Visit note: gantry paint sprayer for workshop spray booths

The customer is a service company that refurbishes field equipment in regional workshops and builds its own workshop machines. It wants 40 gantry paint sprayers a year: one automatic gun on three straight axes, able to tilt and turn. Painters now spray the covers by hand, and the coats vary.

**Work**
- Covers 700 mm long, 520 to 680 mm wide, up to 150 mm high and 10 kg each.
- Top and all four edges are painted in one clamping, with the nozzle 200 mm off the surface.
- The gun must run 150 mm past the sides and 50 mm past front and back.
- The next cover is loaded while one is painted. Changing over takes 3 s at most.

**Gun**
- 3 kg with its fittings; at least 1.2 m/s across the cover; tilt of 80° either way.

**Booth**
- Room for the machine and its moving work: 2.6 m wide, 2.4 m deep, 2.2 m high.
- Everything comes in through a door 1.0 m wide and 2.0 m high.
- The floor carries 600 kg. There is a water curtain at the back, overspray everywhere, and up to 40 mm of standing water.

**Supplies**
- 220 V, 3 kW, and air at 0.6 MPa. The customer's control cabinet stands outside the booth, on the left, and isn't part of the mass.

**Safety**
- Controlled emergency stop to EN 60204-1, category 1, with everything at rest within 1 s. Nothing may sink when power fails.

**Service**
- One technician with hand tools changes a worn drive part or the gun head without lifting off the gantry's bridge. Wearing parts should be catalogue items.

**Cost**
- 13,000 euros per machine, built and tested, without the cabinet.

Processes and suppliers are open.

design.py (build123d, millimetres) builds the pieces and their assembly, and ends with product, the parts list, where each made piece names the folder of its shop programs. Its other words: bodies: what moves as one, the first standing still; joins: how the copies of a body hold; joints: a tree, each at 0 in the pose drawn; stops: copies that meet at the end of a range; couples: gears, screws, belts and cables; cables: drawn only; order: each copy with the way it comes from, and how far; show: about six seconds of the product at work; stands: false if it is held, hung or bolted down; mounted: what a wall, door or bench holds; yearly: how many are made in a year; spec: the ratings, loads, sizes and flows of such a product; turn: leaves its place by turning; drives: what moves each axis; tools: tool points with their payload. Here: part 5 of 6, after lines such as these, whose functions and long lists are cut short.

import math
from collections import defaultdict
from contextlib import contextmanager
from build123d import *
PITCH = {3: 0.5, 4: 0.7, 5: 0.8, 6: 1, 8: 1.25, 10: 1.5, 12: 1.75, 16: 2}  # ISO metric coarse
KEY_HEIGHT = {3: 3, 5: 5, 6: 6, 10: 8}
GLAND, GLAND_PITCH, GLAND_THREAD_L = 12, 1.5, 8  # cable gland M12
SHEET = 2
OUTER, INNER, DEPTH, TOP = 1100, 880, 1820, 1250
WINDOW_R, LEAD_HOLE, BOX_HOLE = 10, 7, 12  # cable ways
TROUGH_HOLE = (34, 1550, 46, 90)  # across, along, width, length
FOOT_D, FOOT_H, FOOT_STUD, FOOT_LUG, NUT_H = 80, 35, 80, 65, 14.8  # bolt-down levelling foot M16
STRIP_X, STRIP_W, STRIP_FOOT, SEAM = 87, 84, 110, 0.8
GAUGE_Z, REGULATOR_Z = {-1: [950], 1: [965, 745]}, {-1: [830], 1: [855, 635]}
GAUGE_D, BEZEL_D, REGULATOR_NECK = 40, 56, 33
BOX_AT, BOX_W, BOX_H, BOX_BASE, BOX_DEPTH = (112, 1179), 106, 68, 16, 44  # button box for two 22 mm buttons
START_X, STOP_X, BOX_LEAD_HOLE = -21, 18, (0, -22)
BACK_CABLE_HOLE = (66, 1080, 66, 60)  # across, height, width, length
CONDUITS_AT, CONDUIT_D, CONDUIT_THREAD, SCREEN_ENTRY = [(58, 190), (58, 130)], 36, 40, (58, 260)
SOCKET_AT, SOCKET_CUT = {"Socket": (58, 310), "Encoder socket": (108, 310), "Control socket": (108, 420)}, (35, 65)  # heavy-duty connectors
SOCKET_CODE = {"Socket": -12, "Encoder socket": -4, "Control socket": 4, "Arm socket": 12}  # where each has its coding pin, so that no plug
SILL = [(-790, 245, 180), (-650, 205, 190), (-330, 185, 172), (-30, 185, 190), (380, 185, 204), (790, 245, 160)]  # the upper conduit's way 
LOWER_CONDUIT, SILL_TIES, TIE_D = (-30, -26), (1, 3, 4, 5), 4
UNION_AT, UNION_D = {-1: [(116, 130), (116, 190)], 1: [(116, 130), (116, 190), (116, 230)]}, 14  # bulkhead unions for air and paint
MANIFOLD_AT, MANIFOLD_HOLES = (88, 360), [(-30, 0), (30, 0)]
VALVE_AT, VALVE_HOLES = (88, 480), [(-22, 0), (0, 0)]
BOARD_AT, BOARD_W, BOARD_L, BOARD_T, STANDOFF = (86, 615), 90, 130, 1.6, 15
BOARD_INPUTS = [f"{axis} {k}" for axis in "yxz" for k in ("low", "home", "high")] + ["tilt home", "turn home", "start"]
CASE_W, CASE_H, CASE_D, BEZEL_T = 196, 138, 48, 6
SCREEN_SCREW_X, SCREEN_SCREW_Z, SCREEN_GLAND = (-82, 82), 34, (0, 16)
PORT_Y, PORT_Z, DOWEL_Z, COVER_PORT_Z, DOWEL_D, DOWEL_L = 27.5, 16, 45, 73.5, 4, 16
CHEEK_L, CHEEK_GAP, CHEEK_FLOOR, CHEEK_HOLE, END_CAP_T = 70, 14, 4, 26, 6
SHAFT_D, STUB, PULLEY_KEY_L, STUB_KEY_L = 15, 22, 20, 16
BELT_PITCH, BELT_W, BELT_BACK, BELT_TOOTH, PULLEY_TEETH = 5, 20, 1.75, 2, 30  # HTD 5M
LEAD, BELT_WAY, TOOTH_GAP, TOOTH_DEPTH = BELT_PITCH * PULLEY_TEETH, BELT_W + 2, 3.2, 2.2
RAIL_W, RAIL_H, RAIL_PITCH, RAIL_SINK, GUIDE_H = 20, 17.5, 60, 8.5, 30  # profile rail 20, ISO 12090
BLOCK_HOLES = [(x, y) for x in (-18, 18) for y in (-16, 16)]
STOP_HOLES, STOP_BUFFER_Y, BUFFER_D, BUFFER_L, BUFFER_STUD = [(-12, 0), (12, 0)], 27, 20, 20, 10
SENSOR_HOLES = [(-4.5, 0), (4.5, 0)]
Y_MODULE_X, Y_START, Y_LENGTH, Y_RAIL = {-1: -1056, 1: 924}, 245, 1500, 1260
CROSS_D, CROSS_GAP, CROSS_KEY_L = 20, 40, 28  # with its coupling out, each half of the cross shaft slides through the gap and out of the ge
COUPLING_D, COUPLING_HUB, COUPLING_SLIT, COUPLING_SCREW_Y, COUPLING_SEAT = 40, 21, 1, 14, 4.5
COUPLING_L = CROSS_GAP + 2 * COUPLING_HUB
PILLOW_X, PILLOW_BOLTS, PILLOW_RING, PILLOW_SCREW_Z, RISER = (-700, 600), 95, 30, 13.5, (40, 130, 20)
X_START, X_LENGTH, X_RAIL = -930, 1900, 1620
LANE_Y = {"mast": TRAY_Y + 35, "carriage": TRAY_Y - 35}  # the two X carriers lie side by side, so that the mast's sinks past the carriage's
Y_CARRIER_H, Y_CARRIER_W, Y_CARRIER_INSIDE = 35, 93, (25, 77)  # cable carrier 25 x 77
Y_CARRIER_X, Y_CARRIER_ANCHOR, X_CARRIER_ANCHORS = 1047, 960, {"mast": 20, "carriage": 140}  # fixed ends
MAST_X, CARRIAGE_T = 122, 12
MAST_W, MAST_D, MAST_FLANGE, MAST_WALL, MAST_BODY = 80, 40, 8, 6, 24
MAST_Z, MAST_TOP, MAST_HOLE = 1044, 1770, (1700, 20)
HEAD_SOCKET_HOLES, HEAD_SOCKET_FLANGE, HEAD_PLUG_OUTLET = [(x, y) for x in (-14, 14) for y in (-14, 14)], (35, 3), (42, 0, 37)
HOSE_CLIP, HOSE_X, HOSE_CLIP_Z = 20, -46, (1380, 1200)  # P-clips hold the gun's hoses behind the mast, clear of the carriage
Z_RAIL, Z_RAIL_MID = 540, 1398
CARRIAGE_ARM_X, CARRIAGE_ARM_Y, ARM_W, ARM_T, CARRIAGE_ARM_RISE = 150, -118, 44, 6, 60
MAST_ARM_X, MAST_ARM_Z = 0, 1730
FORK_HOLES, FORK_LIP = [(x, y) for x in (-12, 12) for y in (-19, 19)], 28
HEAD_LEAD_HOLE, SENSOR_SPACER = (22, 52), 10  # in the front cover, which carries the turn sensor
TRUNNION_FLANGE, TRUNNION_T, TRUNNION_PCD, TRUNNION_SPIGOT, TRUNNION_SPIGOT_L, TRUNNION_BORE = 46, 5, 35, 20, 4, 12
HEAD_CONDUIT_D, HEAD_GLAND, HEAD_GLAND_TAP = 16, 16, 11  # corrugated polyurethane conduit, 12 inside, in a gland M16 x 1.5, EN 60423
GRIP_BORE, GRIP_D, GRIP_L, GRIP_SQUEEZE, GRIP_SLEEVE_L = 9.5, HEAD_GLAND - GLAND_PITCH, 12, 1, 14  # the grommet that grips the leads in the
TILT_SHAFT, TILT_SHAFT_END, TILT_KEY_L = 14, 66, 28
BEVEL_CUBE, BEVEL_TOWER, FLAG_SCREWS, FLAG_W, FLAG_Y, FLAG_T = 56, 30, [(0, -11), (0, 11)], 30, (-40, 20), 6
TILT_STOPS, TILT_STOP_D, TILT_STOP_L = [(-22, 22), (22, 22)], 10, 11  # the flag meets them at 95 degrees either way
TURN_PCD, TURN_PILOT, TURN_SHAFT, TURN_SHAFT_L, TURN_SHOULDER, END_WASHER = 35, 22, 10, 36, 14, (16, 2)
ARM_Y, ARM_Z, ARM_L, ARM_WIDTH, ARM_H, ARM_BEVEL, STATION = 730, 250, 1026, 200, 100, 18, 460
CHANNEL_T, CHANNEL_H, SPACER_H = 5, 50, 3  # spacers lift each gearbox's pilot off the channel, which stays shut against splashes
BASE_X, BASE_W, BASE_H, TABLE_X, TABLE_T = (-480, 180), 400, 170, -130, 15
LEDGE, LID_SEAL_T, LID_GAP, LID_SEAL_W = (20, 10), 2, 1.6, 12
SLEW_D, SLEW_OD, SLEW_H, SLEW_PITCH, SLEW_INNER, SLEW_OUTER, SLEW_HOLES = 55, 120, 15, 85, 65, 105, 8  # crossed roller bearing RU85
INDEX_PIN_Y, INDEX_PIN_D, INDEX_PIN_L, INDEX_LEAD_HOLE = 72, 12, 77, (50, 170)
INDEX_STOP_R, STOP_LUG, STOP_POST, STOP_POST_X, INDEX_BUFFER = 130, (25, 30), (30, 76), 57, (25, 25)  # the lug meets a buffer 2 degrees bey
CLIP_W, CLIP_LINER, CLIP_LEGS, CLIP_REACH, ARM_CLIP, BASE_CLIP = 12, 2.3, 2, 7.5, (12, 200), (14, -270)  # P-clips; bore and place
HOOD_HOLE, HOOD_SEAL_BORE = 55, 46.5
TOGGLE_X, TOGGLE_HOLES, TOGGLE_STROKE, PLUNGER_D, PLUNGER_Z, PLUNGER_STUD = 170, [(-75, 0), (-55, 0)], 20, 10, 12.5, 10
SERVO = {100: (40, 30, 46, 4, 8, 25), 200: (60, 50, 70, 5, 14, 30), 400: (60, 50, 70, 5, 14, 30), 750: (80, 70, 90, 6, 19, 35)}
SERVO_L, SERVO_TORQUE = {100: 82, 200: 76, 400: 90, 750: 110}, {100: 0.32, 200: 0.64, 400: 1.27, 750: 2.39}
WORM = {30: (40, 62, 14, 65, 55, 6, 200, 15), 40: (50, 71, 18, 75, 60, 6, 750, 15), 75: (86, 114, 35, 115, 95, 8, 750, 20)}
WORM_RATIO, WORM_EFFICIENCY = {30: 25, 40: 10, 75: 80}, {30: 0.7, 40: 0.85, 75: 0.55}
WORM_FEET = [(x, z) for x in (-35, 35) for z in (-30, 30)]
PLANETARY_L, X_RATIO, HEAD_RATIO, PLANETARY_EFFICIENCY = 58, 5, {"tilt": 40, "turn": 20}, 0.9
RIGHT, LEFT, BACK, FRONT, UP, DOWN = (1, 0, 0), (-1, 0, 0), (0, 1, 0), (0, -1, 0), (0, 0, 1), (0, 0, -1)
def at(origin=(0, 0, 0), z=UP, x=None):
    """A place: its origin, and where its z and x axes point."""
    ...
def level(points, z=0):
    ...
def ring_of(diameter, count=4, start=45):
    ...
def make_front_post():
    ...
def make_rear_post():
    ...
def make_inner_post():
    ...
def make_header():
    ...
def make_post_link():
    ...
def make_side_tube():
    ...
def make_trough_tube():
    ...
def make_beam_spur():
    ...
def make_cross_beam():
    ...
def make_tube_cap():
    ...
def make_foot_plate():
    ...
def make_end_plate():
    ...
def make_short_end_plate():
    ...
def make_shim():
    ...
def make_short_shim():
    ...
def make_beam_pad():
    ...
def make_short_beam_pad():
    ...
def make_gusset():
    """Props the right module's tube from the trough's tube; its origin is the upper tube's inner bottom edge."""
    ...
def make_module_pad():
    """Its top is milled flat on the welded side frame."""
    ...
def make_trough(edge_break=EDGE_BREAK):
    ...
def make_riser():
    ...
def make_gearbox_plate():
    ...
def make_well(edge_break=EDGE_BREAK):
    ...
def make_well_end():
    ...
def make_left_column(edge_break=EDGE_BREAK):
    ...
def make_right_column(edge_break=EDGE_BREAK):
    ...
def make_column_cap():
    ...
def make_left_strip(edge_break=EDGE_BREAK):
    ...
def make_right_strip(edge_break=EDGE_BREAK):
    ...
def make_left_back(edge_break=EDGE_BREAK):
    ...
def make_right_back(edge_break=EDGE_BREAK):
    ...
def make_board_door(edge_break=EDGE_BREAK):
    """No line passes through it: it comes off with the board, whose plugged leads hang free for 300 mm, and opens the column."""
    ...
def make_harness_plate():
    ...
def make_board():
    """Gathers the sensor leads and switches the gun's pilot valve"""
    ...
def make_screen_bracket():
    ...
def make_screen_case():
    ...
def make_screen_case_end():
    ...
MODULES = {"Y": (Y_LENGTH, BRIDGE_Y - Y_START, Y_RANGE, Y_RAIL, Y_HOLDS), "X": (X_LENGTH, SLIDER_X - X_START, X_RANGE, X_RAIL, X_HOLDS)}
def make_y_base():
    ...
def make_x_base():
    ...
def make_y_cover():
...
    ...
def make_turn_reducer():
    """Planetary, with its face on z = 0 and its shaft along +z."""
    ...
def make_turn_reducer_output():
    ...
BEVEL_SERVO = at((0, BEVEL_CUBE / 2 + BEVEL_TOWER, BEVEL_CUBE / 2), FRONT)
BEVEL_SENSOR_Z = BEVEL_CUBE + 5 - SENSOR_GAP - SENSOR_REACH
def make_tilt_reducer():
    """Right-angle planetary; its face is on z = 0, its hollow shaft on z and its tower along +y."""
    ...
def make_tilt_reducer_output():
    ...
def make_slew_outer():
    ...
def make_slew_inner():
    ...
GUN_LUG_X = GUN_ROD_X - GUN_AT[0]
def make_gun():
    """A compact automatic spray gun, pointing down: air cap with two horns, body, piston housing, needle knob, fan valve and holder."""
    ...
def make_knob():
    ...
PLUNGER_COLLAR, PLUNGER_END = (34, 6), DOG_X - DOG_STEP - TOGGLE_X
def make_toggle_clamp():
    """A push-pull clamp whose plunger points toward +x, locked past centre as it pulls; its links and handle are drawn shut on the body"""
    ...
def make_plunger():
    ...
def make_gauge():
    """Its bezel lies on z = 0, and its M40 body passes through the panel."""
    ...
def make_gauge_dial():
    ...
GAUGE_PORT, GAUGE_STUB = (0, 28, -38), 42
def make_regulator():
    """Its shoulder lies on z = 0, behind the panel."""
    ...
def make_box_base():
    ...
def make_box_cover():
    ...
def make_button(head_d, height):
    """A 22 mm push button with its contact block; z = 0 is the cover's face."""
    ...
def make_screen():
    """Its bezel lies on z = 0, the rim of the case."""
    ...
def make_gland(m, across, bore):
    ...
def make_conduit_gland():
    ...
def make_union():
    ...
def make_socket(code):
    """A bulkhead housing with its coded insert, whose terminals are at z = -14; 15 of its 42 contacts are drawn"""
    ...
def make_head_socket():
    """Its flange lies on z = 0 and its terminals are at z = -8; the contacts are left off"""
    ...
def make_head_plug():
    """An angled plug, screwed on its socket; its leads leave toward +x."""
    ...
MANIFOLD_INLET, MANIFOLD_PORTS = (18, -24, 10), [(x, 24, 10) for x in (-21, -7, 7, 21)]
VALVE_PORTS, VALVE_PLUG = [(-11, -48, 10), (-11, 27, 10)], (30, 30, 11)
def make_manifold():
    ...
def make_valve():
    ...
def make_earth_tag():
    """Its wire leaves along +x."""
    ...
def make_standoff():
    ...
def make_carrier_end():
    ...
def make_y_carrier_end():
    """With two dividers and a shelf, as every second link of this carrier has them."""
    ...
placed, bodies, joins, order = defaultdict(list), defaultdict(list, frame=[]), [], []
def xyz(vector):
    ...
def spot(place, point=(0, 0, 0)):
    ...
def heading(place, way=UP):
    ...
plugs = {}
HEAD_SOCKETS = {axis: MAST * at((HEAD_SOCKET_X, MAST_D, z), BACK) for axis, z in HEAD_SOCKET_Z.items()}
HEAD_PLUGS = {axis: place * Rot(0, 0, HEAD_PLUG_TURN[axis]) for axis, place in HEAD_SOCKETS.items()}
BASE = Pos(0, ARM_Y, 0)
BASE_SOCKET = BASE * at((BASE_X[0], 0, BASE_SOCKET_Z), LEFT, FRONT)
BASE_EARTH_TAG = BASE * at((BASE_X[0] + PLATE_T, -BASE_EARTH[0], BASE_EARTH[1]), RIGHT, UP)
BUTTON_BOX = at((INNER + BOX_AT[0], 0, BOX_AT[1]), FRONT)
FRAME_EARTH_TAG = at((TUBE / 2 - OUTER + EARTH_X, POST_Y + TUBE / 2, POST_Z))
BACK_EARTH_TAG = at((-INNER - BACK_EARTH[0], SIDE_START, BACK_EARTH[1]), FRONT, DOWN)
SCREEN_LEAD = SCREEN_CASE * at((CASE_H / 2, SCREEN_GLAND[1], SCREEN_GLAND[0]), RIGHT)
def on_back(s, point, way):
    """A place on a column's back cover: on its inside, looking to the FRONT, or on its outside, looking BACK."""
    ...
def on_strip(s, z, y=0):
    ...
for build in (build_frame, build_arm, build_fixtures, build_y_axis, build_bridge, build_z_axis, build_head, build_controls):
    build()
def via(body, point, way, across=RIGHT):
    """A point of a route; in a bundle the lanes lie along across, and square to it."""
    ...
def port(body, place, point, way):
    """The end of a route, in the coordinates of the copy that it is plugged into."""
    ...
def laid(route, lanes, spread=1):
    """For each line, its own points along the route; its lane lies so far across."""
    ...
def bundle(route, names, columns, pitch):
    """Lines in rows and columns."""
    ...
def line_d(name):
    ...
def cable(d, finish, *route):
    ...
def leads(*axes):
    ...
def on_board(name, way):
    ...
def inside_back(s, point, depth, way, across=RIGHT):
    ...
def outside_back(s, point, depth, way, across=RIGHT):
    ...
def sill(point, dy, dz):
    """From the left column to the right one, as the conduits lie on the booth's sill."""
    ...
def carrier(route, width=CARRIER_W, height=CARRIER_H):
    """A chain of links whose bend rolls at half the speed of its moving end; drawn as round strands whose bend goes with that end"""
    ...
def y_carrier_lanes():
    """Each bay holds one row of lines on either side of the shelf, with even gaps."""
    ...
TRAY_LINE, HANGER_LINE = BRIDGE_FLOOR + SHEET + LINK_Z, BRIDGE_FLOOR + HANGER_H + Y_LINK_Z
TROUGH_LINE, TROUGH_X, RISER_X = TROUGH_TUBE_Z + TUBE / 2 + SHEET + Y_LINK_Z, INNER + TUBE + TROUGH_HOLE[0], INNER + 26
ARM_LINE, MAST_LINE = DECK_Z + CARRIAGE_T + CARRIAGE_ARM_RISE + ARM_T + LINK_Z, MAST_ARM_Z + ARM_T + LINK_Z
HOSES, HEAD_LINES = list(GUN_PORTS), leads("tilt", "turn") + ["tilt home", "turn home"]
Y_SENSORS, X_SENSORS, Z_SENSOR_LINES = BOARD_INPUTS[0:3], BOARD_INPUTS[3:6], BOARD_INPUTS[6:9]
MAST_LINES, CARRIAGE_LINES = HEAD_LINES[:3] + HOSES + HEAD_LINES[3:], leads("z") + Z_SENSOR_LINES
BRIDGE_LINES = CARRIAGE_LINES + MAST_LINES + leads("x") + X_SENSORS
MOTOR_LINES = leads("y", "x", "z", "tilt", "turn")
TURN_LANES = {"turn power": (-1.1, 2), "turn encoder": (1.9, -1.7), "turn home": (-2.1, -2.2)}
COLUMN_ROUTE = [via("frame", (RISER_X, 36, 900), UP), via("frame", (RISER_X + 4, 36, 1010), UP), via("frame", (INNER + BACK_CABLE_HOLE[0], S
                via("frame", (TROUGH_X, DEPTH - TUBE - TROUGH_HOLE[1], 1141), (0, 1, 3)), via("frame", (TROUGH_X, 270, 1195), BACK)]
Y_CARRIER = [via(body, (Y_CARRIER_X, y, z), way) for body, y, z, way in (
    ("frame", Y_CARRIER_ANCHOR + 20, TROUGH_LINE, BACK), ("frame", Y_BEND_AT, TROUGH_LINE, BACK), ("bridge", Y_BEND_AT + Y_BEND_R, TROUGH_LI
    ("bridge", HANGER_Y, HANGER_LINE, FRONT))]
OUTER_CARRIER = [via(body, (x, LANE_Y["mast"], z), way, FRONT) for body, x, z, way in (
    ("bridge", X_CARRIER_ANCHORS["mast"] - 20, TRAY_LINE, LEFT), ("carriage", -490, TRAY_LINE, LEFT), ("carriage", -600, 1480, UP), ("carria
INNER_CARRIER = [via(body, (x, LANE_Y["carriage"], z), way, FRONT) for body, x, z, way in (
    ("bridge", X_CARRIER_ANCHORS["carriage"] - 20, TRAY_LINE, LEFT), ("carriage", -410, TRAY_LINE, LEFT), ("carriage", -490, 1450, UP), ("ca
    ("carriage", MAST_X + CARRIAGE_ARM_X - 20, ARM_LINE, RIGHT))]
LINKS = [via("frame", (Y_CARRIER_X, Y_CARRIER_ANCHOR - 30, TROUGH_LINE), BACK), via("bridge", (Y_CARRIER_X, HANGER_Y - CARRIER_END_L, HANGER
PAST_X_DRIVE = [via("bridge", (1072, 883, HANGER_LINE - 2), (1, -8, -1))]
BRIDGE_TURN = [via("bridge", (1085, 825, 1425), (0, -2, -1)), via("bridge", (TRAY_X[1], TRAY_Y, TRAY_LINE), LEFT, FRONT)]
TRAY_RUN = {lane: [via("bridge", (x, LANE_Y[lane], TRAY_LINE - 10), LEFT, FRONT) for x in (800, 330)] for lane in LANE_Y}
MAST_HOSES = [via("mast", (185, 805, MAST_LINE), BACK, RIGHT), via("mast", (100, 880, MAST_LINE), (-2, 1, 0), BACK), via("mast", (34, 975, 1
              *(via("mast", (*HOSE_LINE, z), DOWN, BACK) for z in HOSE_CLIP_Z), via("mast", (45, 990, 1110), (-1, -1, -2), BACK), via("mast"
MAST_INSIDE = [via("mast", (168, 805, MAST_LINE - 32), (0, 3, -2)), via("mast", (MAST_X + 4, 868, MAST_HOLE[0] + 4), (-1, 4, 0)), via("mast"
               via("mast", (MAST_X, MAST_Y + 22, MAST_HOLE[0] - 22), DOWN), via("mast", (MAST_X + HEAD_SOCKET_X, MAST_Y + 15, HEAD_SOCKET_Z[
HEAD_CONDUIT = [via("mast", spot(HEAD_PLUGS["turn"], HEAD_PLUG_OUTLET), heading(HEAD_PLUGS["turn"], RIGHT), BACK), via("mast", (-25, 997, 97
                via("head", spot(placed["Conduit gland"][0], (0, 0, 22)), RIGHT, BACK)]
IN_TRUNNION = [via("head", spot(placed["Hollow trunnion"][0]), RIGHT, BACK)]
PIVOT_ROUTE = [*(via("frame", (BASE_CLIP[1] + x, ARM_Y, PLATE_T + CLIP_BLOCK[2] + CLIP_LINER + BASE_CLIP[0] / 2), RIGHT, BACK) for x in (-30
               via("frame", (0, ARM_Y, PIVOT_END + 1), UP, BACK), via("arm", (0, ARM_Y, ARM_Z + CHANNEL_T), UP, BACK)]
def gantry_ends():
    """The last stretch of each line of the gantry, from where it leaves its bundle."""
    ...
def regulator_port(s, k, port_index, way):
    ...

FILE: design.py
def gantry_starts():
    """The first stretch of each line of the gantry, up to where it joins the bundle in the right column."""
    conduit = [inside_back(-1, CONDUITS_AT[0], 8, BACK), *sill(CONDUITS_AT[0], 0, 0), inside_back(1, CONDUITS_AT[0], 8, FRONT, LEFT), via("frame", (RISER_X + 12, 36, 250), (-1, 0, 4), LEFT), via("frame", (RISER_X, 36, 400), UP, LEFT)]
    starts = {}
    for k, (name, route) in enumerate(bundle(conduit, MOTOR_LINES, 4, 7).items()):
        terminal = port("frame", on_back(-1, SOCKET_AT["Encoder socket" if k % 2 else "Socket"], BACK), (0, 24 - 12 * (k // 2), -14), DOWN)
        starts[name] = [terminal, via("frame", ((terminal[1].X + route[0][1].X) / 2, 28, 250), DOWN), *route]
    for k, name in enumerate(BOARD_INPUTS[:-1]):
        plug = on_board(name, UP)
        starts[name] = [plug, via("frame", (plug[1].X - 12 + 4 * (k % 6), 59, plug[1].Z + 20), UP), via("frame", (RISER_X + 8, 59, 790 + 4 * k), (-1, 0, 4))]
    for k, name in enumerate(("atomising", "fan")):
        z = REGULATOR_Z[1][k]
        starts[name] = [regulator_port(1, k, 1, FRONT), via("frame", (INNER + 68, 28, z - 62), LEFT), via("frame", (RISER_X - 4 + 8 * k, 22, z - 10), UP)]
    starts["pilot"] = [port("frame", on_back(1, VALVE_AT, FRONT), VALVE_PORTS[1], BACK), via("frame", (RISER_X + 14, 48, 590), UP)]
    starts["paint"] = [inside_back(1, UNION_AT[1][1], 18, FRONT), via("frame", (975, 22, 250), (-1, 0, 2)), via("frame", (RISER_X + 14, 18, 420), UP)]
    return starts


def wire_gantry():
    starts, (ends, index_sensor) = gantry_starts(), gantry_ends()
    bundles = [
        bundle(COLUMN_ROUTE, leads("y") + Y_SENSORS + BRIDGE_LINES, 5, 8),
        laid([via("frame", (Y_CARRIER_X, 500, TROUGH_LINE), BACK), LINKS[0], *Y_CARRIER, LINKS[1]], y_carrier_lanes()),
        laid(PAST_X_DRIVE, y_carrier_lanes(), 0.8),
        bundle(BRIDGE_TURN[:1], X_SENSORS, 3, 5),
        bundle(BRIDGE_TURN[:2], leads("x"), 2, 8),
        bundle(BRIDGE_TURN, CARRIAGE_LINES + MAST_LINES, 5, 8),
        bundle(TRAY_RUN["carriage"], CARRIAGE_LINES, 5, 8),
        bundle(TRAY_RUN["mast"], MAST_LINES, 5, 8),
        bundle([via("bridge", (170, LANE_Y["mast"], TRAY_LINE + 28), LEFT, FRONT)], HOSES[:3], 3, 8),
        bundle(INNER_CARRIER + [via("carriage", (MAST_X + CARRIAGE_ARM_X + 25, LANE_Y["carriage"], ARM_LINE), RIGHT, FRONT)], CARRIAGE_LINES, 5, 8),
        bundle(OUTER_CARRIER + [via("mast", (MAST_X + MAST_ARM_X + 20, LANE_Y["mast"], MAST_LINE), RIGHT, FRONT)], MAST_LINES, 5, 8),
        bundle(MAST_HOSES, HOSES, 2, 8),
        bundle(MAST_INSIDE, HEAD_LINES, 3, 5),
    ]
    outlet = via("mast", spot(HEAD_PLUGS["tilt"], HEAD_PLUG_OUTLET), heading(HEAD_PLUGS["tilt"], RIGHT), BACK)
    tails = laid(HEAD_CONDUIT + IN_TRUNNION, TURN_LANES) | bundle([outlet], leads("tilt") + ["tilt home"], 2, 5)
    for name, start in starts.items():
        axis, _, kind = name.partition(" ")
        d = line_d(name)
        route, finish = start + [point for lines in bundles for point in lines[name]], RED_TUBE if name in HOSES[:3] + leads("x") else "black rubber"
        if name in HEAD_LINES:  # it ends at the mast's socket, and the head's own flying lead goes on from the plug
            cable(d, finish, *route, port("mast", HEAD_SOCKETS[axis], ({"power": -5, "encoder": 0, "home": 5}[kind], 0, -8), UP))
            route = tails[name]
        cable(d, finish, *route, *ends[name])
    carrier(Y_CARRIER, Y_CARRIER_W, Y_CARRIER_H)
    for route in (OUTER_CARRIER, INNER_CARRIER):
        carrier(route)
    cable(HEAD_CONDUIT_D, "black plastic", *HEAD_CONDUIT)
    return index_sensor


def wire_arm(index_sensor):
    pins = iter([(x, y, -14) for y in (-24, -12, 0, 12, 24) for x in (-9, 9)])
    spin = bundle(PIVOT_ROUTE, leads("front spin", "rear spin"), 2, 6.2)
    for k, kind in enumerate(("power", "encoder")):
        for s, axis in ((-1, "front spin"), (1, "rear spin")):
            plug, lane = port("arm", plugs[axis][k], (0, 0, 0), LEFT), s * (42 - 7 * k)
            clip = (s * (3 - 6 * k), ARM_Y + s * ARM_CLIP[1], ARM_Z + CHANNEL_T + CLIP_LINER + ARM_CLIP[0] / 2)
            cable(6, "black rubber", port("frame", BASE_SOCKET, next(pins), DOWN), *spin[f"{axis} {kind}"], via("arm", (clip[0], ARM_Y + s * 50, 290), (0, s, 0)),
                  via("arm", clip, (0, s, 0)), via("arm", (lane, plug[1].Y - s * 32, plug[1].Z), (0, s, 0)), plug)
    for k, d in enumerate((7, 6)):
        plug = port("frame", plugs["index"][k], (0, 0, 0), LEFT)
        cable(d, "black rubber", port("frame", BASE_SOCKET, next(pins), DOWN), via("frame", plug[1] + Vector(-36, -36 + 7 * k, 0), RIGHT), plug)
    hole = Vector(spot(BASE, (*INDEX_LEAD_HOLE, BASE_H)))
    cable(3.5, "black rubber", port("frame", BASE_SOCKET, next(pins), DOWN), via("frame", (-150, hole.Y, 100), RIGHT), via("frame", (hole.X - 40, hole.Y, 100), RIGHT), via("frame", hole - Vector(0, 0, TABLE_T), UP),
          via("frame", hole + Vector(0, 0, 22), UP), via("frame", hole + Vector(-22, 0, 42), LEFT), via("frame", (2, hole.Y - 18, BASE_H + 18), (-1, -3, -2)), index_sensor)
    cable(3.5, EARTH_WIRE, port("frame", BASE_SOCKET, next(pins), DOWN), via("frame", (BASE_X[0] + 36, ARM_Y - 40, 150), FRONT), port("frame", BASE_EARTH_TAG, (18, 0, 2.6), LEFT))


def cable_tie(place):
    """Shut round both conduits, the upper one on z and the lower one toward +x; its flat band is drawn round"""
    apart, r = math.hypot(*LOWER_CONDUIT), (CONDUIT_D + TIE_D) / 2
    loop = [((0, r), LEFT), ((-r, 0), FRONT), ((0, -r), RIGHT), ((apart, -r), RIGHT), ((apart + r, 0), BACK), ((apart, r), LEFT), ((0, r), LEFT)]
    cable(TIE_D, "white plastic", *(port("frame", place, point, way) for point, way in loop))


def wire_columns():
    for point, (dy, dz) in zip(CONDUITS_AT, ((0, 0), LOWER_CONDUIT)):
        cable(CONDUIT_D, "black plastic", *sill(point, dy, dz))
    for k in SILL_TIES:
        cable_tie(at(SILL[k], RIGHT, (0, *LOWER_CONDUIT)))
    trunk = on_board("controller", DOWN)
    cable(8, "grey rubber", port("frame", on_back(-1, SOCKET_AT["Control socket"], BACK), (9, 0, -14), DOWN), via("frame", (-968, 20, 360), DOWN), via("frame", (-972, 16, 200), DOWN),
          inside_back(-1, CONDUITS_AT[1], 8, BACK), *sill(CONDUITS_AT[1], *LOWER_CONDUIT),
          inside_back(1, CONDUITS_AT[1], 8, FRONT), via("frame", (950, 20, 200), UP), via("frame", (trunk[1].X, 28, 480), UP), via("frame", trunk[1] + Vector(0, -18, -40), UP), trunk)
    cable(3.5, EARTH_WIRE, port("frame", on_back(-1, SOCKET_AT["Socket"], BACK), (9, 24, -14), DOWN), via("frame", (-925, 50, 250), DOWN), via("frame", (-925, 50, 105), DOWN), port("frame", FRAME_EARTH_TAG, (18, 0, 2.6), LEFT))
    cable(3.5, EARTH_WIRE, port("frame", on_back(-1, SOCKET_AT["Socket"], BACK), (9, -24, -14), DOWN), via("frame", (-929, 66, 346), UP), port("frame", BACK_EARTH_TAG, (18, 0, 2.6), LEFT))
    for k, (name, x) in enumerate((("start", START_X + 12), ("stop", STOP_X - 12))):
        plug, lane = on_board(name, UP), INNER + BOX_AT[0] - 2 + 4 * k
        cable(3.5, "black rubber", plug, via("frame", (plug[1].X + 10, 60, plug[1].Z + 20), UP), via("frame", (lane + 16, 62, 800), UP), via("frame", (lane + 16, 62, 1090), UP),
              via("frame", (lane, 20, BOX_AT[1] + BOX_LEAD_HOLE[1]), FRONT), via("frame", (lane, -6, BOX_AT[1] + BOX_LEAD_HOLE[1]), FRONT), port("frame", BUTTON_BOX, (x, -14, 24), BACK))
    plug = on_board("valve", UP)
    cable(4, "black rubber", plug, via("frame", plug[1] + Vector(0, -30, 0), DOWN), via("frame", plug[1] + Vector(14, -42, -28), DOWN), port("frame", on_back(1, VALVE_AT, FRONT), VALVE_PLUG, FRONT))
    plug = on_board("screen", DOWN)
    cable(6, ORANGE_TUBE, port("frame", SCREEN_LEAD, (0, 0, -6), UP), port("frame", SCREEN_LEAD, (0, 0, 22), UP), via("frame", (-721, 45, 890), DOWN), via("frame", (-790, 60, 330), (-1, 0, -9)),
          via("frame", (-700, 240, 150), (3, 1, 0)), via("frame", (-180, 235, 200), RIGHT), via("frame", (430, 230, 195), RIGHT), via("frame", (650, 235, 255), RIGHT), via("frame", (880, 190, 235), (2, -1, 0)),
          outside_back(1, SCREEN_ENTRY, 22, FRONT), inside_back(1, SCREEN_ENTRY, 8, FRONT), via("frame", (945, 45, 310), UP), via("frame", plug[1] + Vector(0, -30, -30), UP), plug)
    manifold = on_back(1, MANIFOLD_AT, FRONT)
    outlets = [port("frame", manifold, point, BACK) for point in MANIFOLD_PORTS]
    cable(8, ORANGE_TUBE, inside_back(1, UNION_AT[1][2], 18, FRONT), via("frame", (992, 44, 262), UP), port("frame", manifold, MANIFOLD_INLET, BACK))
    cable(8, RED_TUBE, outlets[1], port("frame", on_back(1, VALVE_AT, FRONT), VALVE_PORTS[0], BACK))
    cable(8, RED_TUBE, outlets[0], via("frame", (940, 40, 470), UP), regulator_port(1, 1, 0, BACK))
    cable(8, RED_TUBE, outlets[2], via("frame", (950, 30, 480), UP), via("frame", (926, 28, 600), UP), via("frame", (926, 28, 760), UP), regulator_port(1, 0, 0, BACK))
    cable(8, ORANGE_TUBE, outlets[3], via("frame", (995, 48, 418), FRONT), via("frame", (1004, 16, 384), DOWN), via("frame", (1004, 24, 180), DOWN), inside_back(1, UNION_AT[1][0], 18, BACK))
    cable(8, ORANGE_TUBE, outside_back(1, UNION_AT[1][0], 12, BACK), via("frame", (850, 285, 165), LEFT), via("frame", (480, 240, 205), LEFT), via("frame", (-150, 245, 188), LEFT),
          via("frame", (-850, 285, 140), LEFT), outside_back(-1, UNION_AT[-1][0], 12, FRONT))
    cable(8, ORANGE_TUBE, inside_back(-1, UNION_AT[-1][0], 18, FRONT), via("frame", (-1006, 18, 190), UP), via("frame", (-1006, 18, 400), UP), regulator_port(-1, 0, 0, BACK))
    cable(8, ORANGE_TUBE, regulator_port(-1, 0, 1, FRONT), via("frame", (-985, 18, 400), DOWN), via("frame", (-992, 22, 245), DOWN), inside_back(-1, UNION_AT[-1][1], 18, BACK))
    for s in (-1, 1):
        for gauge, regulator in zip(GAUGE_Z[s], REGULATOR_Z[s]):
            cable(4, RED_TUBE, port("frame", on_strip(s, regulator, SHEET), GAUGE_PORT, BACK), via("frame", (s * (INNER + STRIP_X), 60, gauge - 20), UP), port("frame", on_strip(s, gauge), (0, 0, -GAUGE_STUB), UP))


RED_TUBE, ORANGE_TUBE, EARTH_WIRE = "#d8342c plastic", "#f2602a plastic", "#9ab822 plastic"

# The controller's cabinet (220 V 50 Hz, 3 kW, 16 A breaker) is left out; its cables end at three sockets on the left column and one on the arm's base, each with a code of its own.
# Rails: 220 V to eight servo drives, through two contactors in series, 14 A; 24 V DC from a 5 A supply, for the three brakes and, through the board's 1 A fuse, all else.
# Y, Z, index: 750 W, 4.2 A, peak 12.6 A, 15 A drives, leads of 4 x 1 mm2. X: 400 W, 2.7 A, peak 8.1 A, 10 A drive, 4 x 0.75 mm2. Each drive guards its motor against overload.
# Front and rear spin: 200 W, 1.6 A, peak 4.8 A, 6 A drives, 4 x 0.5 mm2. Tilt, turn: 100 W, 1 A, peak 3 A, 4 A drives, 4 x 0.3 mm2.
# The Z brake (0.45 A), the tilt brake and the turn brake (0.3 A each) each have a pair in their motor's lead and a relay output.
# The fourth core of each power lead earths its motor and the link that this is screwed to, and the mast through the head sockets' shells. At the sockets a 750 W motor has two 10 A contacts for each phase.
# Each encoder has a screened lead of its own to its drive (5 V, 0.15 A; six cores, with the battery's pair). It counts turns with the power off, and the drives of the
# endless spindles count modulo 25, so these are set square once and need no home sensor.
# Contacts in use, of 42 each: power socket 27, encoder socket 5 x 7 = 35, control socket 26, arm socket 36. Power and encoder leads cross the sill in the upper conduit.
# Eleven sensors (24 V PNP, 10 mA), the start button and the touch panel (0.35 A, RS-485) plug into the board; its 26-core cable in the lower conduit reaches the PLC's inputs.
# The head unplugs behind the mast: one connector for the tilt's motor, brake, encoder and sensor, one for the turn's.
# The index sensor, the index motor and the spin motors hang on the arm socket; the spin leads twist 180 degrees in the hollow pivot.
# The stop button has a latched plug of another series, which fits nowhere else on the board.
# Its two NC contacts pass through the board to the safety relay, which drops the gun's output at once, lets the drives brake on their quick-stop ramps (stop category 1),
# and after 0.5 s drops both contactors and all three brakes. The ramps, from full speed: X 65 ms, Y 100 ms, Z 25 ms, tilt and turn 100 ms, index 400 ms, spin 450 ms.
# A limit sensor brakes its axis likewise, Y in 45 ms; without power, each drive shorts its motor through a resistor that brakes no harder than its ramp.
# The booth's guard for the loading side and its airflow switch are wired to the same relay in the cabinet: nothing moves or sprays without them.
# The gun's pilot valve (24 V, 0.125 A) is switched by the board's transistor. Frame, left back cover and base are earthed from their sockets; the black paint hose is conductive, and bonds the gun.
# Air, 0.6 MPa: union, manifold, then the atomising and fan regulators, the pilot valve with its own regulator, set to 0.4 MPa, and the left regulator, which feeds the paint pot. Paint comes in by a union of its own.
# Lines are tied to the combs of the carriers' end links, and every 300 mm along their fixed runs; only the ties on the sill are drawn
cables = []
wire_arm(wire_gantry())
wire_columns()

# ---------------------------------------------------------------- parts list

STEEL, SHEET_STEEL, ALUMINIUM, EXTRUDED = "mild steel S235", "steel DC01", "aluminium 6061-T6", "aluminium 6063-T6"
GREY, RED_BROWN, BLACK = "#c4c9cc paint", "#8e3a28 paint", "#1c1d20 paint"
MADE = [
    (STEEL, GREY, "Front post, Rear post, Inner post, Header, Post link, Side tube, Trough tube, Beam spur, Cross beam, Tube cap, Foot plate, End plate, Short end plate, Beam pad, Short beam pad, Gusset, Module pad, Riser, Gearbox plate"),
    (SHEET_STEEL, GREY, "Left column, Right column, Column cap, Left strip, Right strip, Left back, Right back, Board door, Harness plate, Trough, Tray, Hanger, Screen bracket, Screen case, Screen case end"),
    (STEEL, RED_BROWN, "Well, Well end, Base pan, Base end, Socket end, Table, Base lid, Anchor lug, Clip block, Lid ledge, Stop post"),
    (SHEET_STEEL, "#8f9598 paint", "Arm hood, Hood end"),
    (STEEL, "#8f9598 paint", "Arm channel, Stop lug"),
    (STEEL, "#e4e4e0 paint", "Balance block"),
    (STEEL, "zinc steel", "Carriage arm, Mast arm, Long bar, Cross bar, Fixture hub, Dog, Clamp dog, Rest, Index pin, Shim, Short shim"),
    (EXTRUDED, "aluminium", "Y base, X base, Y cover, X cover, Mast, Bridge beam, Cleat"),
    (ALUMINIUM, "aluminium", "Drive cheek, Idler cheek, Drive cap, Idler cap, Slider, Belt clamp, Stop, Left bridge foot, Right bridge foot, Carriage plate, Deck"),
    (ALUMINIUM, "aluminium", "Yoke plate, Fork cheek, Head case, Head cover, Sensor cover, Gland plate, Tilt flag, Gun bar, Gun plate"),
    (ALUMINIUM, "black anodised aluminium", "Sensor plate, Spindle housing"),
    ("steel C45", "blackened steel", "Idler axle, Pulley shaft, Pinion shaft, Pinion, Rack"),
    ("steel C45", "black zinc steel", "Pivot, Spindle"),
    ("PA12", "black plastic", "Coupling guard, Pinion guard"),
    ("steel C45", "bright steel", "Cross shaft"),
    ("stainless steel 303", "stainless steel", "Hollow trunnion, Driven trunnion, Gun rod"),
    ("FR4", "green", "Board"),
]
pieces = {name: {"folder": name.lower().replace(" ", "_"), "material": material, "finish": finish} for material, finish, names in MADE for name in names.split(", ")}


def threads(d, points, way, depth, male=False, pitch=None):
    return [{"male": male, "d": d, "pitch": pitch or PITCH[d], "from": xyz(Vector(p)), "to": xyz(Vector(p) + Vector(way) * depth)} for p in points]


def buy(piece, name, material, finish, grams, tapped=(), **more):
    pieces[piece] = {"bought": name, "material": material, "finish": finish, "grams": grams, **({"threads": list(tapped)} if tapped else {}), **more}


def servo_threads(watts, face):
    return threads(SERVO[watts][3], [spot(face, p) for p in level(ring_of(SERVO[watts][2]))], heading(face), 11)


STANDARD = {"Screw": "ISO4762", "Sunk screw": "ISO10642", "Button screw": "ISO7380", "Set screw": "ISO4026", "Nut": "ISO4032", "Lock nut": "ISO10511", "Clinch nut": "CLINCH", "Washer": "ISO7089"}
for piece in placed:
    kind, _, size = piece.rpartition(" ")
    if kind in STANDARD:
        pieces[piece] = {"bought": f"{STANDARD[kind]} {size}", "finish": "zinc steel" if kind.lower().endswith(("nut", "washer")) else "blackened steel"}
    elif kind.startswith("Bearing"):
        pieces[piece] = {"bought": kind.upper()}
    elif kind == "Key":
        width, length = map(int, size.split("x"))
        buy(piece, f"parallel key DIN 6885 A {width} x {KEY_HEIGHT[width]} x {length}", "steel C45", "steel", round(width * KEY_HEIGHT[width] * length * 0.0075, 1))
pieces["Dowel"] = {"bought": f"ISO2338 {DOWEL_D}x{DOWEL_L}"}
pieces["Gland nut"] = {"bought": "ISO4035 M12x1.5"}
pieces["Lead gland"] = {"bought": "GLAND M12", "finish": "light grey plastic"}

for watts, grams, brake in ((100, 500, 200), (200, 900, 0), (400, 1300, 0), (750, 2400, 0), (750, 2400, 600)):  # brake: the grams that it adds to the case
    piece = f"Servo {watts} W" + " with brake" * bool(brake)
    name = f"AC servo motor 220 V {watts} W, {SERVO_TORQUE[watts]} N m, 3000 rpm, 17 bit multi-turn absolute encoder" + ", high-inertia rotor, 0.45 kg cm2" * (watts == 200) + ", 24 V power-off brake" * bool(brake)
    buy(piece, name, "aluminium", BLACK, 0.75 * grams + brake)
    buy(piece + " rotor", name, "steel", "steel", 0.25 * grams)
for size, grams in ((30, 1200), (40, 2300), (75, 9000)):
    _, thickness, bore, circle, _, screw, watts, _ = WORM[size]
    piece, name = f"Worm gearbox 0{size}", f"worm gearbox NMRV 0{size}, {WORM_RATIO[size]}:1, hollow shaft {bore}, keyed input for a {watts} W servo"
    tapped = servo_threads(watts, worm_servo_place(size)) + [t for s in (-1, 1) for t in threads(screw, level(ring_of(circle), s * thickness / 2), (0, 0, -s), 13)]
    buy(piece, name, "aluminium", "#a9adb0 paint", 0.63 * grams, tapped + threads(screw, [(x, -WORM[size][0], z) for x, z in WORM_FEET], BACK, 15) * (size == 40))
    buy(piece + " input", name, "steel", "steel", 0.07 * grams)
    buy(piece + " output", name, "bronze", "blackened steel", 0.3 * grams)
for piece, name, finish, grams, tapped, output in (
    ("X reducer", f"planetary reducer 60, {X_RATIO}:1, hollow output {SHAFT_D}, keyed input", BLACK, (800, 65, 120), [], []),
    ("Turn reducer", f"planetary reducer 42, {HEAD_RATIO['turn']}:1, keyed input, shouldered output shaft {TURN_SHAFT} with key and centre thread", "aluminium", (300, 38, 100),
     servo_threads(100, Pos(0, 0, -PLANETARY_L)) + threads(4, level(ring_of(TURN_PCD)), DOWN, 10), threads(4, [(0, 0, TURN_SHAFT_L)], DOWN, 12)),
    ("Tilt reducer", f"right-angle planetary reducer 56, {HEAD_RATIO['tilt']}:1, hollow output {TILT_SHAFT}, keyed input", BLACK, (700, 52, 200),
     servo_threads(100, BEVEL_SERVO) + threads(4, level(FORK_HOLES), UP, 10) + threads(3, [(x, -BEVEL_CUBE / 2, BEVEL_SENSOR_Z) for x, _ in SENSOR_HOLES], BACK, 7) + threads(5, level(TILT_STOPS, BEVEL_CUBE), DOWN, 11),
     threads(4, level(FLAG_SCREWS, BEVEL_CUBE + 5), DOWN, 4.5)),
):
    buy(piece, name, "aluminium", finish, grams[0], tapped)
    buy(piece + " input", name, "steel", "steel", grams[1])
    buy(piece + " output", name, "steel", "steel", grams[2], output)
for axis, length in (("Y", Y_RAIL), ("X", X_RAIL), ("Z", Z_RAIL)):
    buy(axis + " rail", f"profile rail 20, {length} long", "bearing steel", "ground steel", round(2.21 * length))
    buy(axis + " block", "profile rail carriage 20, standard, with wipers, 17.8 kN", "bearing steel", "ground steel", 300, threads(5, level(BLOCK_HOLES, GUIDE_H), DOWN, 6.5))
for axis in MODULES:
    length = 2 * (MODULES[axis][0] + CHEEK_L) + LEAD
    buy(axis + " belt", f"timing belt HTD 5M, {BELT_W} wide, polyurethane with steel cords, {length} long", "rubber", "#d8d8d0 rubber", round(0.095 * length), flexible=True)
buy("Drive pulley", f"timing pulley HTD 5M, {PULLEY_TEETH} teeth, {BELT_W} mm belt, bore {SHAFT_D}, keyway", "aluminium", "aluminium", 105)

buy("Idler pulley", f"timing pulley HTD 5M, {PULLEY_TEETH} teeth, {BELT_W} mm belt, bored for two 6001 bearings", "aluminium", "aluminium", 75)
COUPLING = f"drop-out disc coupling {COUPLING_D} x {COUPLING_L}, half-shell clamping hubs, bores {CROSS_D} and {SHAFT_D} with keyway, 25 N m"
buy("Coupling", COUPLING, "aluminium", "aluminium", 170, [t for end in (-1, 1) for t in threads(5, coupling_screws(-COUPLING_SLIT / 2, end), LEFT, 12)])
for piece in ("Coupling cap", "Keyed coupling cap"):
    buy(piece, COUPLING, "aluminium", "aluminium", 20)
buy("Pillow block", "pillow block UCP204, shaft 20", "cast iron", "#2f4f3f paint", 560)
buy("Pillow block ring", "pillow block UCP204, shaft 20", "bearing steel", "steel", 90, threads(6, [(0, CROSS_D / 2, PILLOW_SCREW_Z)], BACK, (PILLOW_RING - CROSS_D) / 2))
buy("Slewing bearing", "bolted crossed roller bearing 55 x 120 x 15, static 29.5 kN", "bearing steel", "blackened steel", 580)
buy("Slewing bearing inner", "bolted crossed roller bearing 55 x 120 x 15, static 29.5 kN", "bearing steel", "ground steel", 420, threads(5, level(ring_of(SLEW_INNER, SLEW_HOLES, 0), SLEW_H), DOWN, SLEW_H))
buy("Lip seal", "shaft seal 25 x 37 x 7, FKM", "rubber FKM", "black rubber", 8)
buy("Spacer", f"spacer sleeve 6.4 x 10 x {SPACER_H}", "stainless steel", "stainless steel", 1.1)
buy("Pinion washer", "large washer 6.4 x 30 x 3", "steel", "zinc steel", 16)
buy("End washer", f"large washer 4.3 x {END_WASHER[0]} x {END_WASHER[1]}", "steel", "zinc steel", 2.9)
buy("Sensor spacer", f"spacer sleeve 3.2 x 6 x {SENSOR_SPACER}", "aluminium", "aluminium", 0.6)
buy("Tilt stop", f"spacer sleeve 5.3 x {TILT_STOP_D} x {TILT_STOP_L}", "steel", "blackened steel", 4.9)
buy("Levelling foot", "all-steel bolt-down machine foot M16 x 80, swivel base 80 with a lug for an M12 anchor, 1000 kg", "zinc steel", "zinc steel", 270, threads(16, [(0, 0, FOOT_H)], UP, FOOT_STUD, True))
for piece, (d, length), grams in (("Buffer", (BUFFER_D, BUFFER_L), 12), ("Index buffer", INDEX_BUFFER, 20)):
    buy(piece, f"polyurethane buffer {d} x {length}, stud M6", "rubber", "black rubber", grams, threads(6, [(0, 0, 0)], DOWN, BUFFER_STUD, True))
buy("Sensor", "inductive proximity sensor 17 x 14 x 28, 24 V PNP 10 mA, 5 mm range on all metals (factor 1)", "PBT", "#e2711d plastic", 25)
buy("Carrier end", "end link of a cable carrier 25 x 48, with strain relief comb", "PA6", "black plastic", 25)
buy("Y carrier end", "end link of a cable carrier 25 x 77, R150, with two dividers, a shelf and strain relief comb", "PA6", "black plastic", 45)
buy("Conduit gland", f"conduit gland M{HEAD_GLAND} x {GLAND_PITCH}, for conduit {HEAD_CONDUIT_D}", "brass", "nickel", 30, threads(HEAD_GLAND, [(0, 0, 0)], DOWN, GLAND_THREAD_L, True, GLAND_PITCH))
buy("Trunnion grommet", f"rubber sleeve grommet {GRIP_BORE} x {TRUNNION_BORE} x {GRIP_SLEEVE_L}, with a clamping head {GRIP_D} x {GRIP_L}", "rubber", "black rubber", 2, flexible=True)
buy("Conduit fitting", "fitting for corrugated conduit 36, M40 x 1.5", "PA6", "black plastic", 30, threads(CONDUIT_THREAD, [(0, 0, 0)], DOWN, 8, True, 1.5))
GROMMETS = {  # hole, bore, wall
    "Box grommet": (BOX_HOLE, 9, SHEET), "Upper mast grommet": (MAST_HOLE[1], 17, MAST_FLANGE),
    "Head grommet": (LEAD_HOLE, 4, SHEET), "Hood seal": (HOOD_HOLE, HOOD_SEAL_BORE, SHEET),
}
for piece, (hole, bore, wall) in GROMMETS.items():
    cubic_mm = math.pi / 4 * ((hole**2 - bore**2) * wall + ((hole + 4) ** 2 - bore**2) * 4)
    buy(piece, f"rubber grommet for a {hole} mm hole, bore {bore}, {wall:g} mm panel", "rubber FKM" if piece == "Hood seal" else "rubber", "black rubber", round(cubic_mm * 0.0013, 1), flexible=True)
for bore in (ARM_CLIP[0], BASE_CLIP[0], HOSE_CLIP):
    buy(f"P-clip {bore}", f"P-clip {bore} mm, band {CLIP_W} wide, rubber-lined steel, M4", "zinc steel", "zinc steel", 7)
for piece, (_, _, width, length) in (("Trough edge guard", TROUGH_HOLE), ("Column edge guard", BACK_CABLE_HOLE)):
    buy(piece, f"rubber edge guard, a grommet for a window of {width} x {length}", "rubber", "black rubber", 3, flexible=True)
buy("Lid seal", f"self-adhesive sealing strip, {LID_SEAL_T} thick, laid as a frame", "rubber NBR", "black rubber", 80, flexible=True)
buy("Toothed washer", "toothed lock washer DIN 6797 A 5.3", "spring steel", "zinc steel", 0.2)
buy("Earth tag", "crimped earth tag M5, 2.5 mm2", "copper", "tin", 1.5)
buy("Spray gun", "automatic spray gun, 1.0 mm nozzle, 0.3 to 0.4 MPa, its piston opens air valve and needle, with holder and fittings", "stainless steel", "#6d7174 paint", 420, threads(5, [(GUN_LUG_X, 0, -14)], UP, 9))
buy("Knob", "knurled thumb screw M6 x 30, head 32", "stainless steel", "#77797b paint", 45, threads(6, [(0, 0, 0)], DOWN, 30, True))
TOGGLE = f"push-pull toggle clamp, 900 N, stroke {TOGGLE_STROKE}, self-locking at both ends"
buy("Push clamp", TOGGLE, "steel", "#e4e4e0 paint", 260)
buy("Push clamp plunger", TOGGLE, "steel", "zinc steel", 55, threads(6, [(PLUNGER_END, 0, PLUNGER_Z)], RIGHT, PLUNGER_STUD, True))
buy("Gauge", "panel pressure gauge 40, 0 to 1 MPa, push-in 4", "steel", BLACK, 70, threads(GAUGE_D, [(0, 0, 0)], DOWN, 14, True, 1.5))
buy("Gauge dial", "panel pressure gauge 40, 0 to 1 MPa, push-in 4", "aluminium", "white paint", 3)
buy("Panel nut", "panel nut M40 x 1.5", "PA6", "black plastic", 5, threads(GAUGE_D, [(0, 0, 0)], UP, 6, False, 1.5))
buy("Regulator", "air pressure regulator, panel thread M33 x 1.5, 0.05 to 0.6 MPa, locking knob, push-in elbows 8 in its G1/4 ports", "aluminium", "#26282b plastic", 200, threads(REGULATOR_NECK, [(0, 0, 0)], UP, 12, True, 1.5))
buy("Regulator nut", "panel nut M33 x 1.5", "PA6", "black plastic", 6, threads(REGULATOR_NECK, [(0, 0, 0)], UP, 7, False, 1.5))
buy("Bulkhead union", "push-in bulkhead union 8, M14 x 1", "brass", "nickel", 25, threads(UNION_D, [(0, 0, 0)], DOWN, 20, True, 1))
buy("Union nut", "panel nut M14 x 1", "brass", "nickel", 4, threads(UNION_D, [(0, 0, 0)], UP, 4, False, 1))
buy("Air manifold", "push-in air manifold, one inlet and four outlets 8", "PBT", "black plastic", 45)
buy("Pilot valve", "pneumatic solenoid valve 3/2, push-in 6, 24 V DC 3 W, vented at rest, with a miniature pressure regulator, 0.05 to 0.6 MPa, push-in 8, in its inlet", "aluminium", "aluminium", 165)
for code, piece in enumerate(SOCKET_CODE, 1):
    buy(piece, f"heavy-duty connector 10 B, sealed bulkhead housing with keyed insert, code {code}, 42 contacts and earth, 250 V 10 A", "aluminium", "#8a8d90 paint", 190)
buy("Head socket", "hybrid connector M23, keyed flange socket, 4 power contacts 250 V 10 A and 12 signal contacts", "zinc", "nickel", 45, threads(23, [(0, 0, 20)], DOWN, 10, True, 1))
buy("Head plug", "hybrid connector M23, keyed angled plug with cable gland, 4 power contacts 250 V 10 A and 12 signal contacts", "zinc", "black plastic", 90, threads(23, [(0, 0, 10)], UP, 10, False, 1))
buy("Standoff", f"hexagon standoff M3 x {STANDOFF}", "brass", "brass", 2.4, threads(3, [(0, 0, 0)], UP, STANDOFF))
for piece, finish, grams in (("Button box", "#1f2a24 plastic", 45), ("Button box cover", "#f0a818 plastic", 55), ("Start button", "#1f9d62 plastic", 35), ("Stop button", "#e0322c plastic", 50)):
    buy(piece, "control station for two 22 mm buttons: start 1 NO, emergency stop 2 NC, 24 V", "ABS", finish, grams)
buy("Touch screen", "touch panel 7 inch, 24 V 8 W", "ABS", "#22262a plastic", 520,
    [t for s in (-1, 1) for t in threads(3, [(x, s * (CASE_H / 2 - SHEET), SCREEN_SCREW_Z - CASE_D) for x in SCREEN_SCREW_X], (0, -s, 0), 8)])
buy("Touch screen glass", "touch panel 7 inch, 24 V 8 W", "glass", "#5cc2f0 plastic", 40)


def copies(piece, shape):
    return [place * shape for place in placed[piece]]


if __name__ == "__main__":
    assembly = Compound(children=[
        *copies("Well", make_well()),  # Well
        *copies("Well end", make_well_end()),  # Well end
        *copies("Rear post", make_rear_post()),  # Rear post
        *copies("Post link", make_post_link()),  # Post link
        *copies("Header", make_header()),  # Header
        *copies("Inner post", make_inner_post()),  # Inner post
        *copies("Foot plate", make_foot_plate()),  # Foot plate
        *copies("Side tube", make_side_tube()),  # Side tube
        *copies("Front post", make_front_post()),  # Front post
        *copies("Beam spur", make_beam_spur()),  # Beam spur
        *copies("Tube cap", make_tube_cap()),  # Tube cap
        *copies("Beam pad", make_beam_pad()),  # Beam pad
        *copies("Short beam pad", make_short_beam_pad()),  # Short beam pad
        *copies("Module pad", make_module_pad()),  # Module pad
        *copies("Left column", make_left_column()),  # Left column
        *copies("Left strip", make_left_strip()),  # Left strip
        *copies("Column cap", make_column_cap()),  # Column cap
        *copies("Trough tube", make_trough_tube()),  # Trough tube
        *copies("Gusset", make_gusset()),  # Gusset
        *copies("Trough", make_trough()),  # Trough
        *copies("Right column", make_right_column()),  # Right column
        *copies("Right strip", make_right_strip()),  # Right strip
        *copies("Cross beam", make_cross_beam()),  # Cross beam
        *copies("End plate", make_end_plate()),  # End plate
        *copies("Short end plate", make_short_end_plate()),  # Short end plate
        *copies("Shim", make_shim()),  # Shim
        *copies("Short shim", make_short_shim()),  # Short shim
        *copies("Gearbox plate", make_gearbox_plate()),  # Gearbox plate
        *copies("Riser", make_riser()),  # Riser
        *copies("Base pan", make_base_pan()),  # Base pan
        *copies("Socket end", make_socket_end()),  # Socket end
        *copies("Base end", make_base_end()),  # Base end
        *copies("Table", make_table()),  # Table
        *copies("Anchor lug", make_anchor_lug()),  # Anchor lug
        *copies("Clip block", make_clip_block()),  # Clip block
        *copies("Lid ledge", make_lid_ledge()),  # Lid ledge
        *copies("Stop post", make_stop_post()),  # Stop post
        *copies("Base lid", make_base_lid()),  # Base lid
        *copies("Pivot", make_pivot()),  # Pivot
        *copies("Arm channel", make_arm_channel()),  # Arm channel
        *copies("Stop lug", make_stop_lug()),  # Stop lug
        *copies("Index pin", make_index_pin()),  # Index pin
        *copies("Spindle", make_spindle()),  # Spindle
        *copies("Spindle housing", make_spindle_housing()),  # Spindle housing
        *copies("Arm hood", make_arm_hood()),  # Arm hood
        *copies("Hood end", make_hood_end()),  # Hood end
        *copies("Long bar", make_long_bar()),  # Long bar
        *copies("Fixture hub", make_fixture_hub()),  # Fixture hub
        *copies("Cross bar", make_cross_bar()),  # Cross bar
        *copies("Dog", make_dog()),  # Dog
        *copies("Clamp dog", make_clamp_dog()),  # Clamp dog
        *copies("Balance block", make_balance_block()),  # Balance block
        *copies("Rest", make_rest()),  # Rest
        *copies("Cross shaft", make_cross_shaft()),  # Cross shaft
        *copies("Y base", make_y_base()),  # Y base
        *copies("Slider", make_slider()),  # Slider
        *copies("Belt clamp", make_belt_clamp()),  # Belt clamp
        *copies("Pulley shaft", make_pulley_shaft()),  # Pulley shaft
        *copies("Drive cheek", make_drive_cheek()),  # Drive cheek
        *copies("Idler axle", make_idler_axle()),  # Idler axle
        *copies("Idler cheek", make_idler_cheek()),  # Idler cheek
        *copies("Idler cap", make_idler_cap()),  # Idler cap
        *copies("Drive cap", make_drive_cap()),  # Drive cap
        *copies("Stop", make_stop()),  # Stop
        *copies("Y cover", make_y_cover()),  # Y cover
        *copies("Coupling guard", make_coupling_guard()),  # Coupling guard
        *copies("Left bridge foot", make_left_bridge_foot()),  # Left bridge foot
        *copies("Cleat", make_cleat()),  # Cleat
        *copies("Right bridge foot", make_right_bridge_foot()),  # Right bridge foot
        *copies("X base", make_x_base()),  # X base
        *copies("Bridge beam", make_bridge_beam()),  # Bridge beam
        *copies("X cover", make_x_cover()),  # X cover
        *copies("Tray", make_tray()),  # Tray
        *copies("Hanger", make_hanger()),  # Hanger
        *copies("Carriage plate", make_carriage_plate()),  # Carriage plate
        *copies("Deck", make_deck()),  # Deck
        *copies("Carriage arm", make_carriage_arm()),  # Carriage arm
        *copies("Mast", make_mast()),  # Mast
        *copies("Rack", make_rack()),  # Rack
        *copies("Pinion shaft", make_pinion_shaft()),  # Pinion shaft
        *copies("Pinion", make_pinion()),  # Pinion
        *copies("Pinion guard", make_pinion_guard()),  # Pinion guard
        *copies("Sensor plate", make_sensor_plate()),  # Sensor plate
        *copies("Mast arm", make_mast_arm()),  # Mast arm
        *copies("Head case", make_head_case()),  # Head case
        *copies("Head cover", make_head_cover()),  # Head cover
        *copies("Sensor cover", make_sensor_cover()),  # Sensor cover
        *copies("Hollow trunnion", make_hollow_trunnion()),  # Hollow trunnion
        *copies("Fork cheek", make_fork_cheek()),  # Fork cheek
        *copies("Gland plate", make_gland_plate()),  # Gland plate
        *copies("Driven trunnion", make_driven_trunnion()),  # Driven trunnion
        *copies("Tilt flag", make_tilt_flag()),  # Tilt flag
        *copies("Yoke plate", make_yoke_plate()),  # Yoke plate
        *copies("Gun bar", make_gun_bar()),  # Gun bar
        *copies("Gun plate", make_gun_plate()),  # Gun plate
        *copies("Gun rod", make_gun_rod()),  # Gun rod
        *copies("Left back", make_left_back()),  # Left back
        *copies("Right back", make_right_back()),  # Right back
        *copies("Board door", make_board_door()),  # Board door
        *copies("Harness plate", make_harness_plate()),  # Harness plate
        *copies("Board", make_board()),  # Board
        *copies("Screen bracket", make_screen_bracket()),  # Screen bracket
        *copies("Screen case", make_screen_case()),  # Screen case
        *copies("Screen case end", make_screen_case_end()),  # Screen case end
        *copies("Levelling foot", make_levelling_foot()),  # Levelling foot
        *copies("Trough edge guard", make_edge_guard(*TROUGH_HOLE[2:])),  # Trough edge guard
        *copies("Box grommet", make_grommet(*GROMMETS["Box grommet"])),  # Box grommet
        *copies("Lead gland", make_gland(GLAND, 15, 6.5)),  # Lead gland
        *copies("Worm gearbox 075", make_worm_case(75)),  # Worm gearbox 075
        *copies("Worm gearbox 075 input", make_worm(75)),  # Worm gearbox 075 input
        *copies("Worm gearbox 075 output", make_worm_wheel(75)),  # Worm gearbox 075 output
        *copies("Servo 750 W", make_servo(750)),  # Servo 750 W
        *copies("Servo 750 W rotor", make_servo_rotor(750)),  # Servo 750 W rotor
        *copies("Slewing bearing", make_slew_outer()),  # Slewing bearing
        *copies("Slewing bearing inner", make_slew_inner()),  # Slewing bearing inner
        *copies("Sensor", make_sensor()),  # Sensor
        *copies("Socket", make_socket(SOCKET_CODE["Socket"])),  # Socket
        *copies("Encoder socket", make_socket(SOCKET_CODE["Encoder socket"])),  # Encoder socket
        *copies("Control socket", make_socket(SOCKET_CODE["Control socket"])),  # Control socket
        *copies("Arm socket", make_socket(SOCKET_CODE["Arm socket"])),  # Arm socket
        *copies("Head socket", make_head_socket()),  # Head socket
        *copies("Head plug", make_head_plug()),  # Head plug
        *copies("Lid seal", make_lid_seal()),  # Lid seal
        *copies("Earth tag", make_earth_tag()),  # Earth tag
        *copies("Toothed washer", make_ring(5.3, 10, 0.6)),  # Toothed washer
        *copies("P-clip 14", make_p_clip(BASE_CLIP[0])),  # P-clip 14
        *copies("Spacer", make_ring(6.4, 10, SPACER_H)),  # Spacer
        *copies("Worm gearbox 030", make_worm_case(30)),  # Worm gearbox 030
        *copies("Worm gearbox 030 input", make_worm(30)),  # Worm gearbox 030 input
        *copies("Worm gearbox 030 output", make_worm_wheel(30)),  # Worm gearbox 030 output
        *copies("Servo 200 W", make_servo(200)),  # Servo 200 W
        *copies("Servo 200 W rotor", make_servo_rotor(200)),  # Servo 200 W rotor
        *copies("Lip seal", make_lip_seal()),  # Lip seal
        *copies("P-clip 12", make_p_clip(ARM_CLIP[0])),  # P-clip 12
        *copies("P-clip 20", make_p_clip(HOSE_CLIP)),  # P-clip 20
        *copies("Hood seal", make_grommet(*GROMMETS["Hood seal"])),  # Hood seal
        *copies("Push clamp", make_toggle_clamp()),  # Push clamp
        *copies("Push clamp plunger", make_plunger()),  # Push clamp plunger
        *copies("Worm gearbox 040", make_worm_case(40)),  # Worm gearbox 040
        *copies("Worm gearbox 040 input", make_worm(40)),  # Worm gearbox 040 input
        *copies("Worm gearbox 040 output", make_worm_wheel(40)),  # Worm gearbox 040 output
        *copies("Pillow block", make_pillow_block()),  # Pillow block
        *copies("Pillow block ring", make_pillow_ring()),  # Pillow block ring
        *copies("Coupling", make_coupling()),  # Coupling
        *copies("Coupling cap", make_coupling_cap()),  # Coupling cap
        *copies("Keyed coupling cap", make_keyed_coupling_cap()),  # Keyed coupling cap
        *copies("Y rail", make_rail(Y_RAIL)),  # Y rail
        *copies("Y block", make_block()),  # Y block
        *copies("Dowel", make_dowel()),  # Dowel
        *copies("Drive pulley", make_drive_pulley()),  # Drive pulley
        *copies("Idler pulley", make_idler_pulley()),  # Idler pulley
        *copies("Y belt", make_belt("Y")),  # Y belt
        *copies("Buffer", make_buffer(BUFFER_D, BUFFER_L)),  # Buffer
        *copies("Index buffer", make_buffer(*INDEX_BUFFER)),  # Index buffer
        *copies("Carrier end", make_carrier_end()),  # Carrier end
        *copies("Y carrier end", make_y_carrier_end()),  # Y carrier end
        *copies("X rail", make_rail(X_RAIL)),  # X rail
        *copies("X block", make_block()),  # X block
        *copies("X belt", make_belt("X")),  # X belt
        *copies("X reducer", make_x_reducer()),  # X reducer
        *copies("X reducer input", make_reducer_input(400, 10, PLANETARY_L - STUB - 2.2)),  # X reducer input
        *copies("X reducer output", make_x_reducer_output()),  # X reducer output
        *copies("Servo 400 W", make_servo(400)),  # Servo 400 W
        *copies("Servo 400 W rotor", make_servo_rotor(400)),  # Servo 400 W rotor
        *copies("Z block", make_block()),  # Z block
        *copies("Servo 750 W with brake", make_servo(750, brake=True)),  # Servo 750 W with brake
        *copies("Servo 750 W with brake rotor", make_servo_rotor(750)),  # Servo 750 W with brake rotor
        *copies("Upper mast grommet", make_grommet(*GROMMETS["Upper mast grommet"])),  # Upper mast grommet
        *copies("Z rail", make_rail(Z_RAIL)),  # Z rail
        *copies("Pinion washer", make_ring(6.4, 30, 3)),  # Pinion washer
        *copies("End washer", make_ring(4.3, *END_WASHER)),  # End washer
        *copies("Sensor spacer", make_ring(3.2, 6, SENSOR_SPACER)),  # Sensor spacer
        *copies("Tilt stop", make_ring(5.3, TILT_STOP_D, TILT_STOP_L)),  # Tilt stop
        *copies("Turn reducer", make_turn_reducer()),  # Turn reducer
        *copies("Turn reducer input", make_reducer_input(100, 9, PLANETARY_L - 28.2)),  # Turn reducer input
        *copies("Turn reducer output", make_turn_reducer_output()),  # Turn reducer output
        *copies("Servo 100 W with brake", make_servo(100, brake=True)),  # Servo 100 W with brake
        *copies("Servo 100 W with brake rotor", make_servo_rotor(100)),  # Servo 100 W with brake rotor
        *copies("Head grommet", make_grommet(*GROMMETS["Head grommet"])),  # Head grommet
        *copies("Trunnion grommet", make_trunnion_grommet()),  # Trunnion grommet
        *copies("Conduit gland", make_conduit_gland()),  # Conduit gland
        *copies("Tilt reducer", make_tilt_reducer()),  # Tilt reducer
        *copies("Tilt reducer input", make_reducer_input(100, 9, BEVEL_TOWER + 7.5)),  # Tilt reducer input
        *copies("Tilt reducer output", make_tilt_reducer_output()),  # Tilt reducer output
        *copies("Knob", make_knob()),  # Knob
        *copies("Spray gun", make_gun()),  # Spray gun
        *copies("Gauge", make_gauge()),  # Gauge
        *copies("Gauge dial", make_gauge_dial()),  # Gauge dial
        *copies("Panel nut", make_ring(GAUGE_D, 50, 6)),  # Panel nut
        *copies("Regulator", make_regulator()),  # Regulator
        *copies("Regulator nut", make_ring(REGULATOR_NECK, 45, 7)),  # Regulator nut
        *copies("Bulkhead union", make_union()),  # Bulkhead union
        *copies("Union nut", make_nut(UNION_D, 17, 4)),  # Union nut
        *copies("Conduit fitting", make_gland(CONDUIT_THREAD, 46, CONDUIT_D)),  # Conduit fitting
        *copies("Gland nut", make_nut(GLAND, 18, 6)),  # Gland nut
        *copies("Column edge guard", make_edge_guard(*BACK_CABLE_HOLE[2:])),  # Column edge guard
        *copies("Air manifold", make_manifold()),  # Air manifold
        *copies("Pilot valve", make_valve()),  # Pilot valve
        *copies("Standoff", make_standoff()),  # Standoff
        *copies("Start button", make_button(22, 11)),  # Start button
        *copies("Stop button", make_button(34, 24)),  # Stop button
        *copies("Button box", make_box_base()),  # Button box
        *copies("Button box cover", make_box_cover()),  # Button box cover
        *copies("Touch screen", make_screen()),  # Touch screen
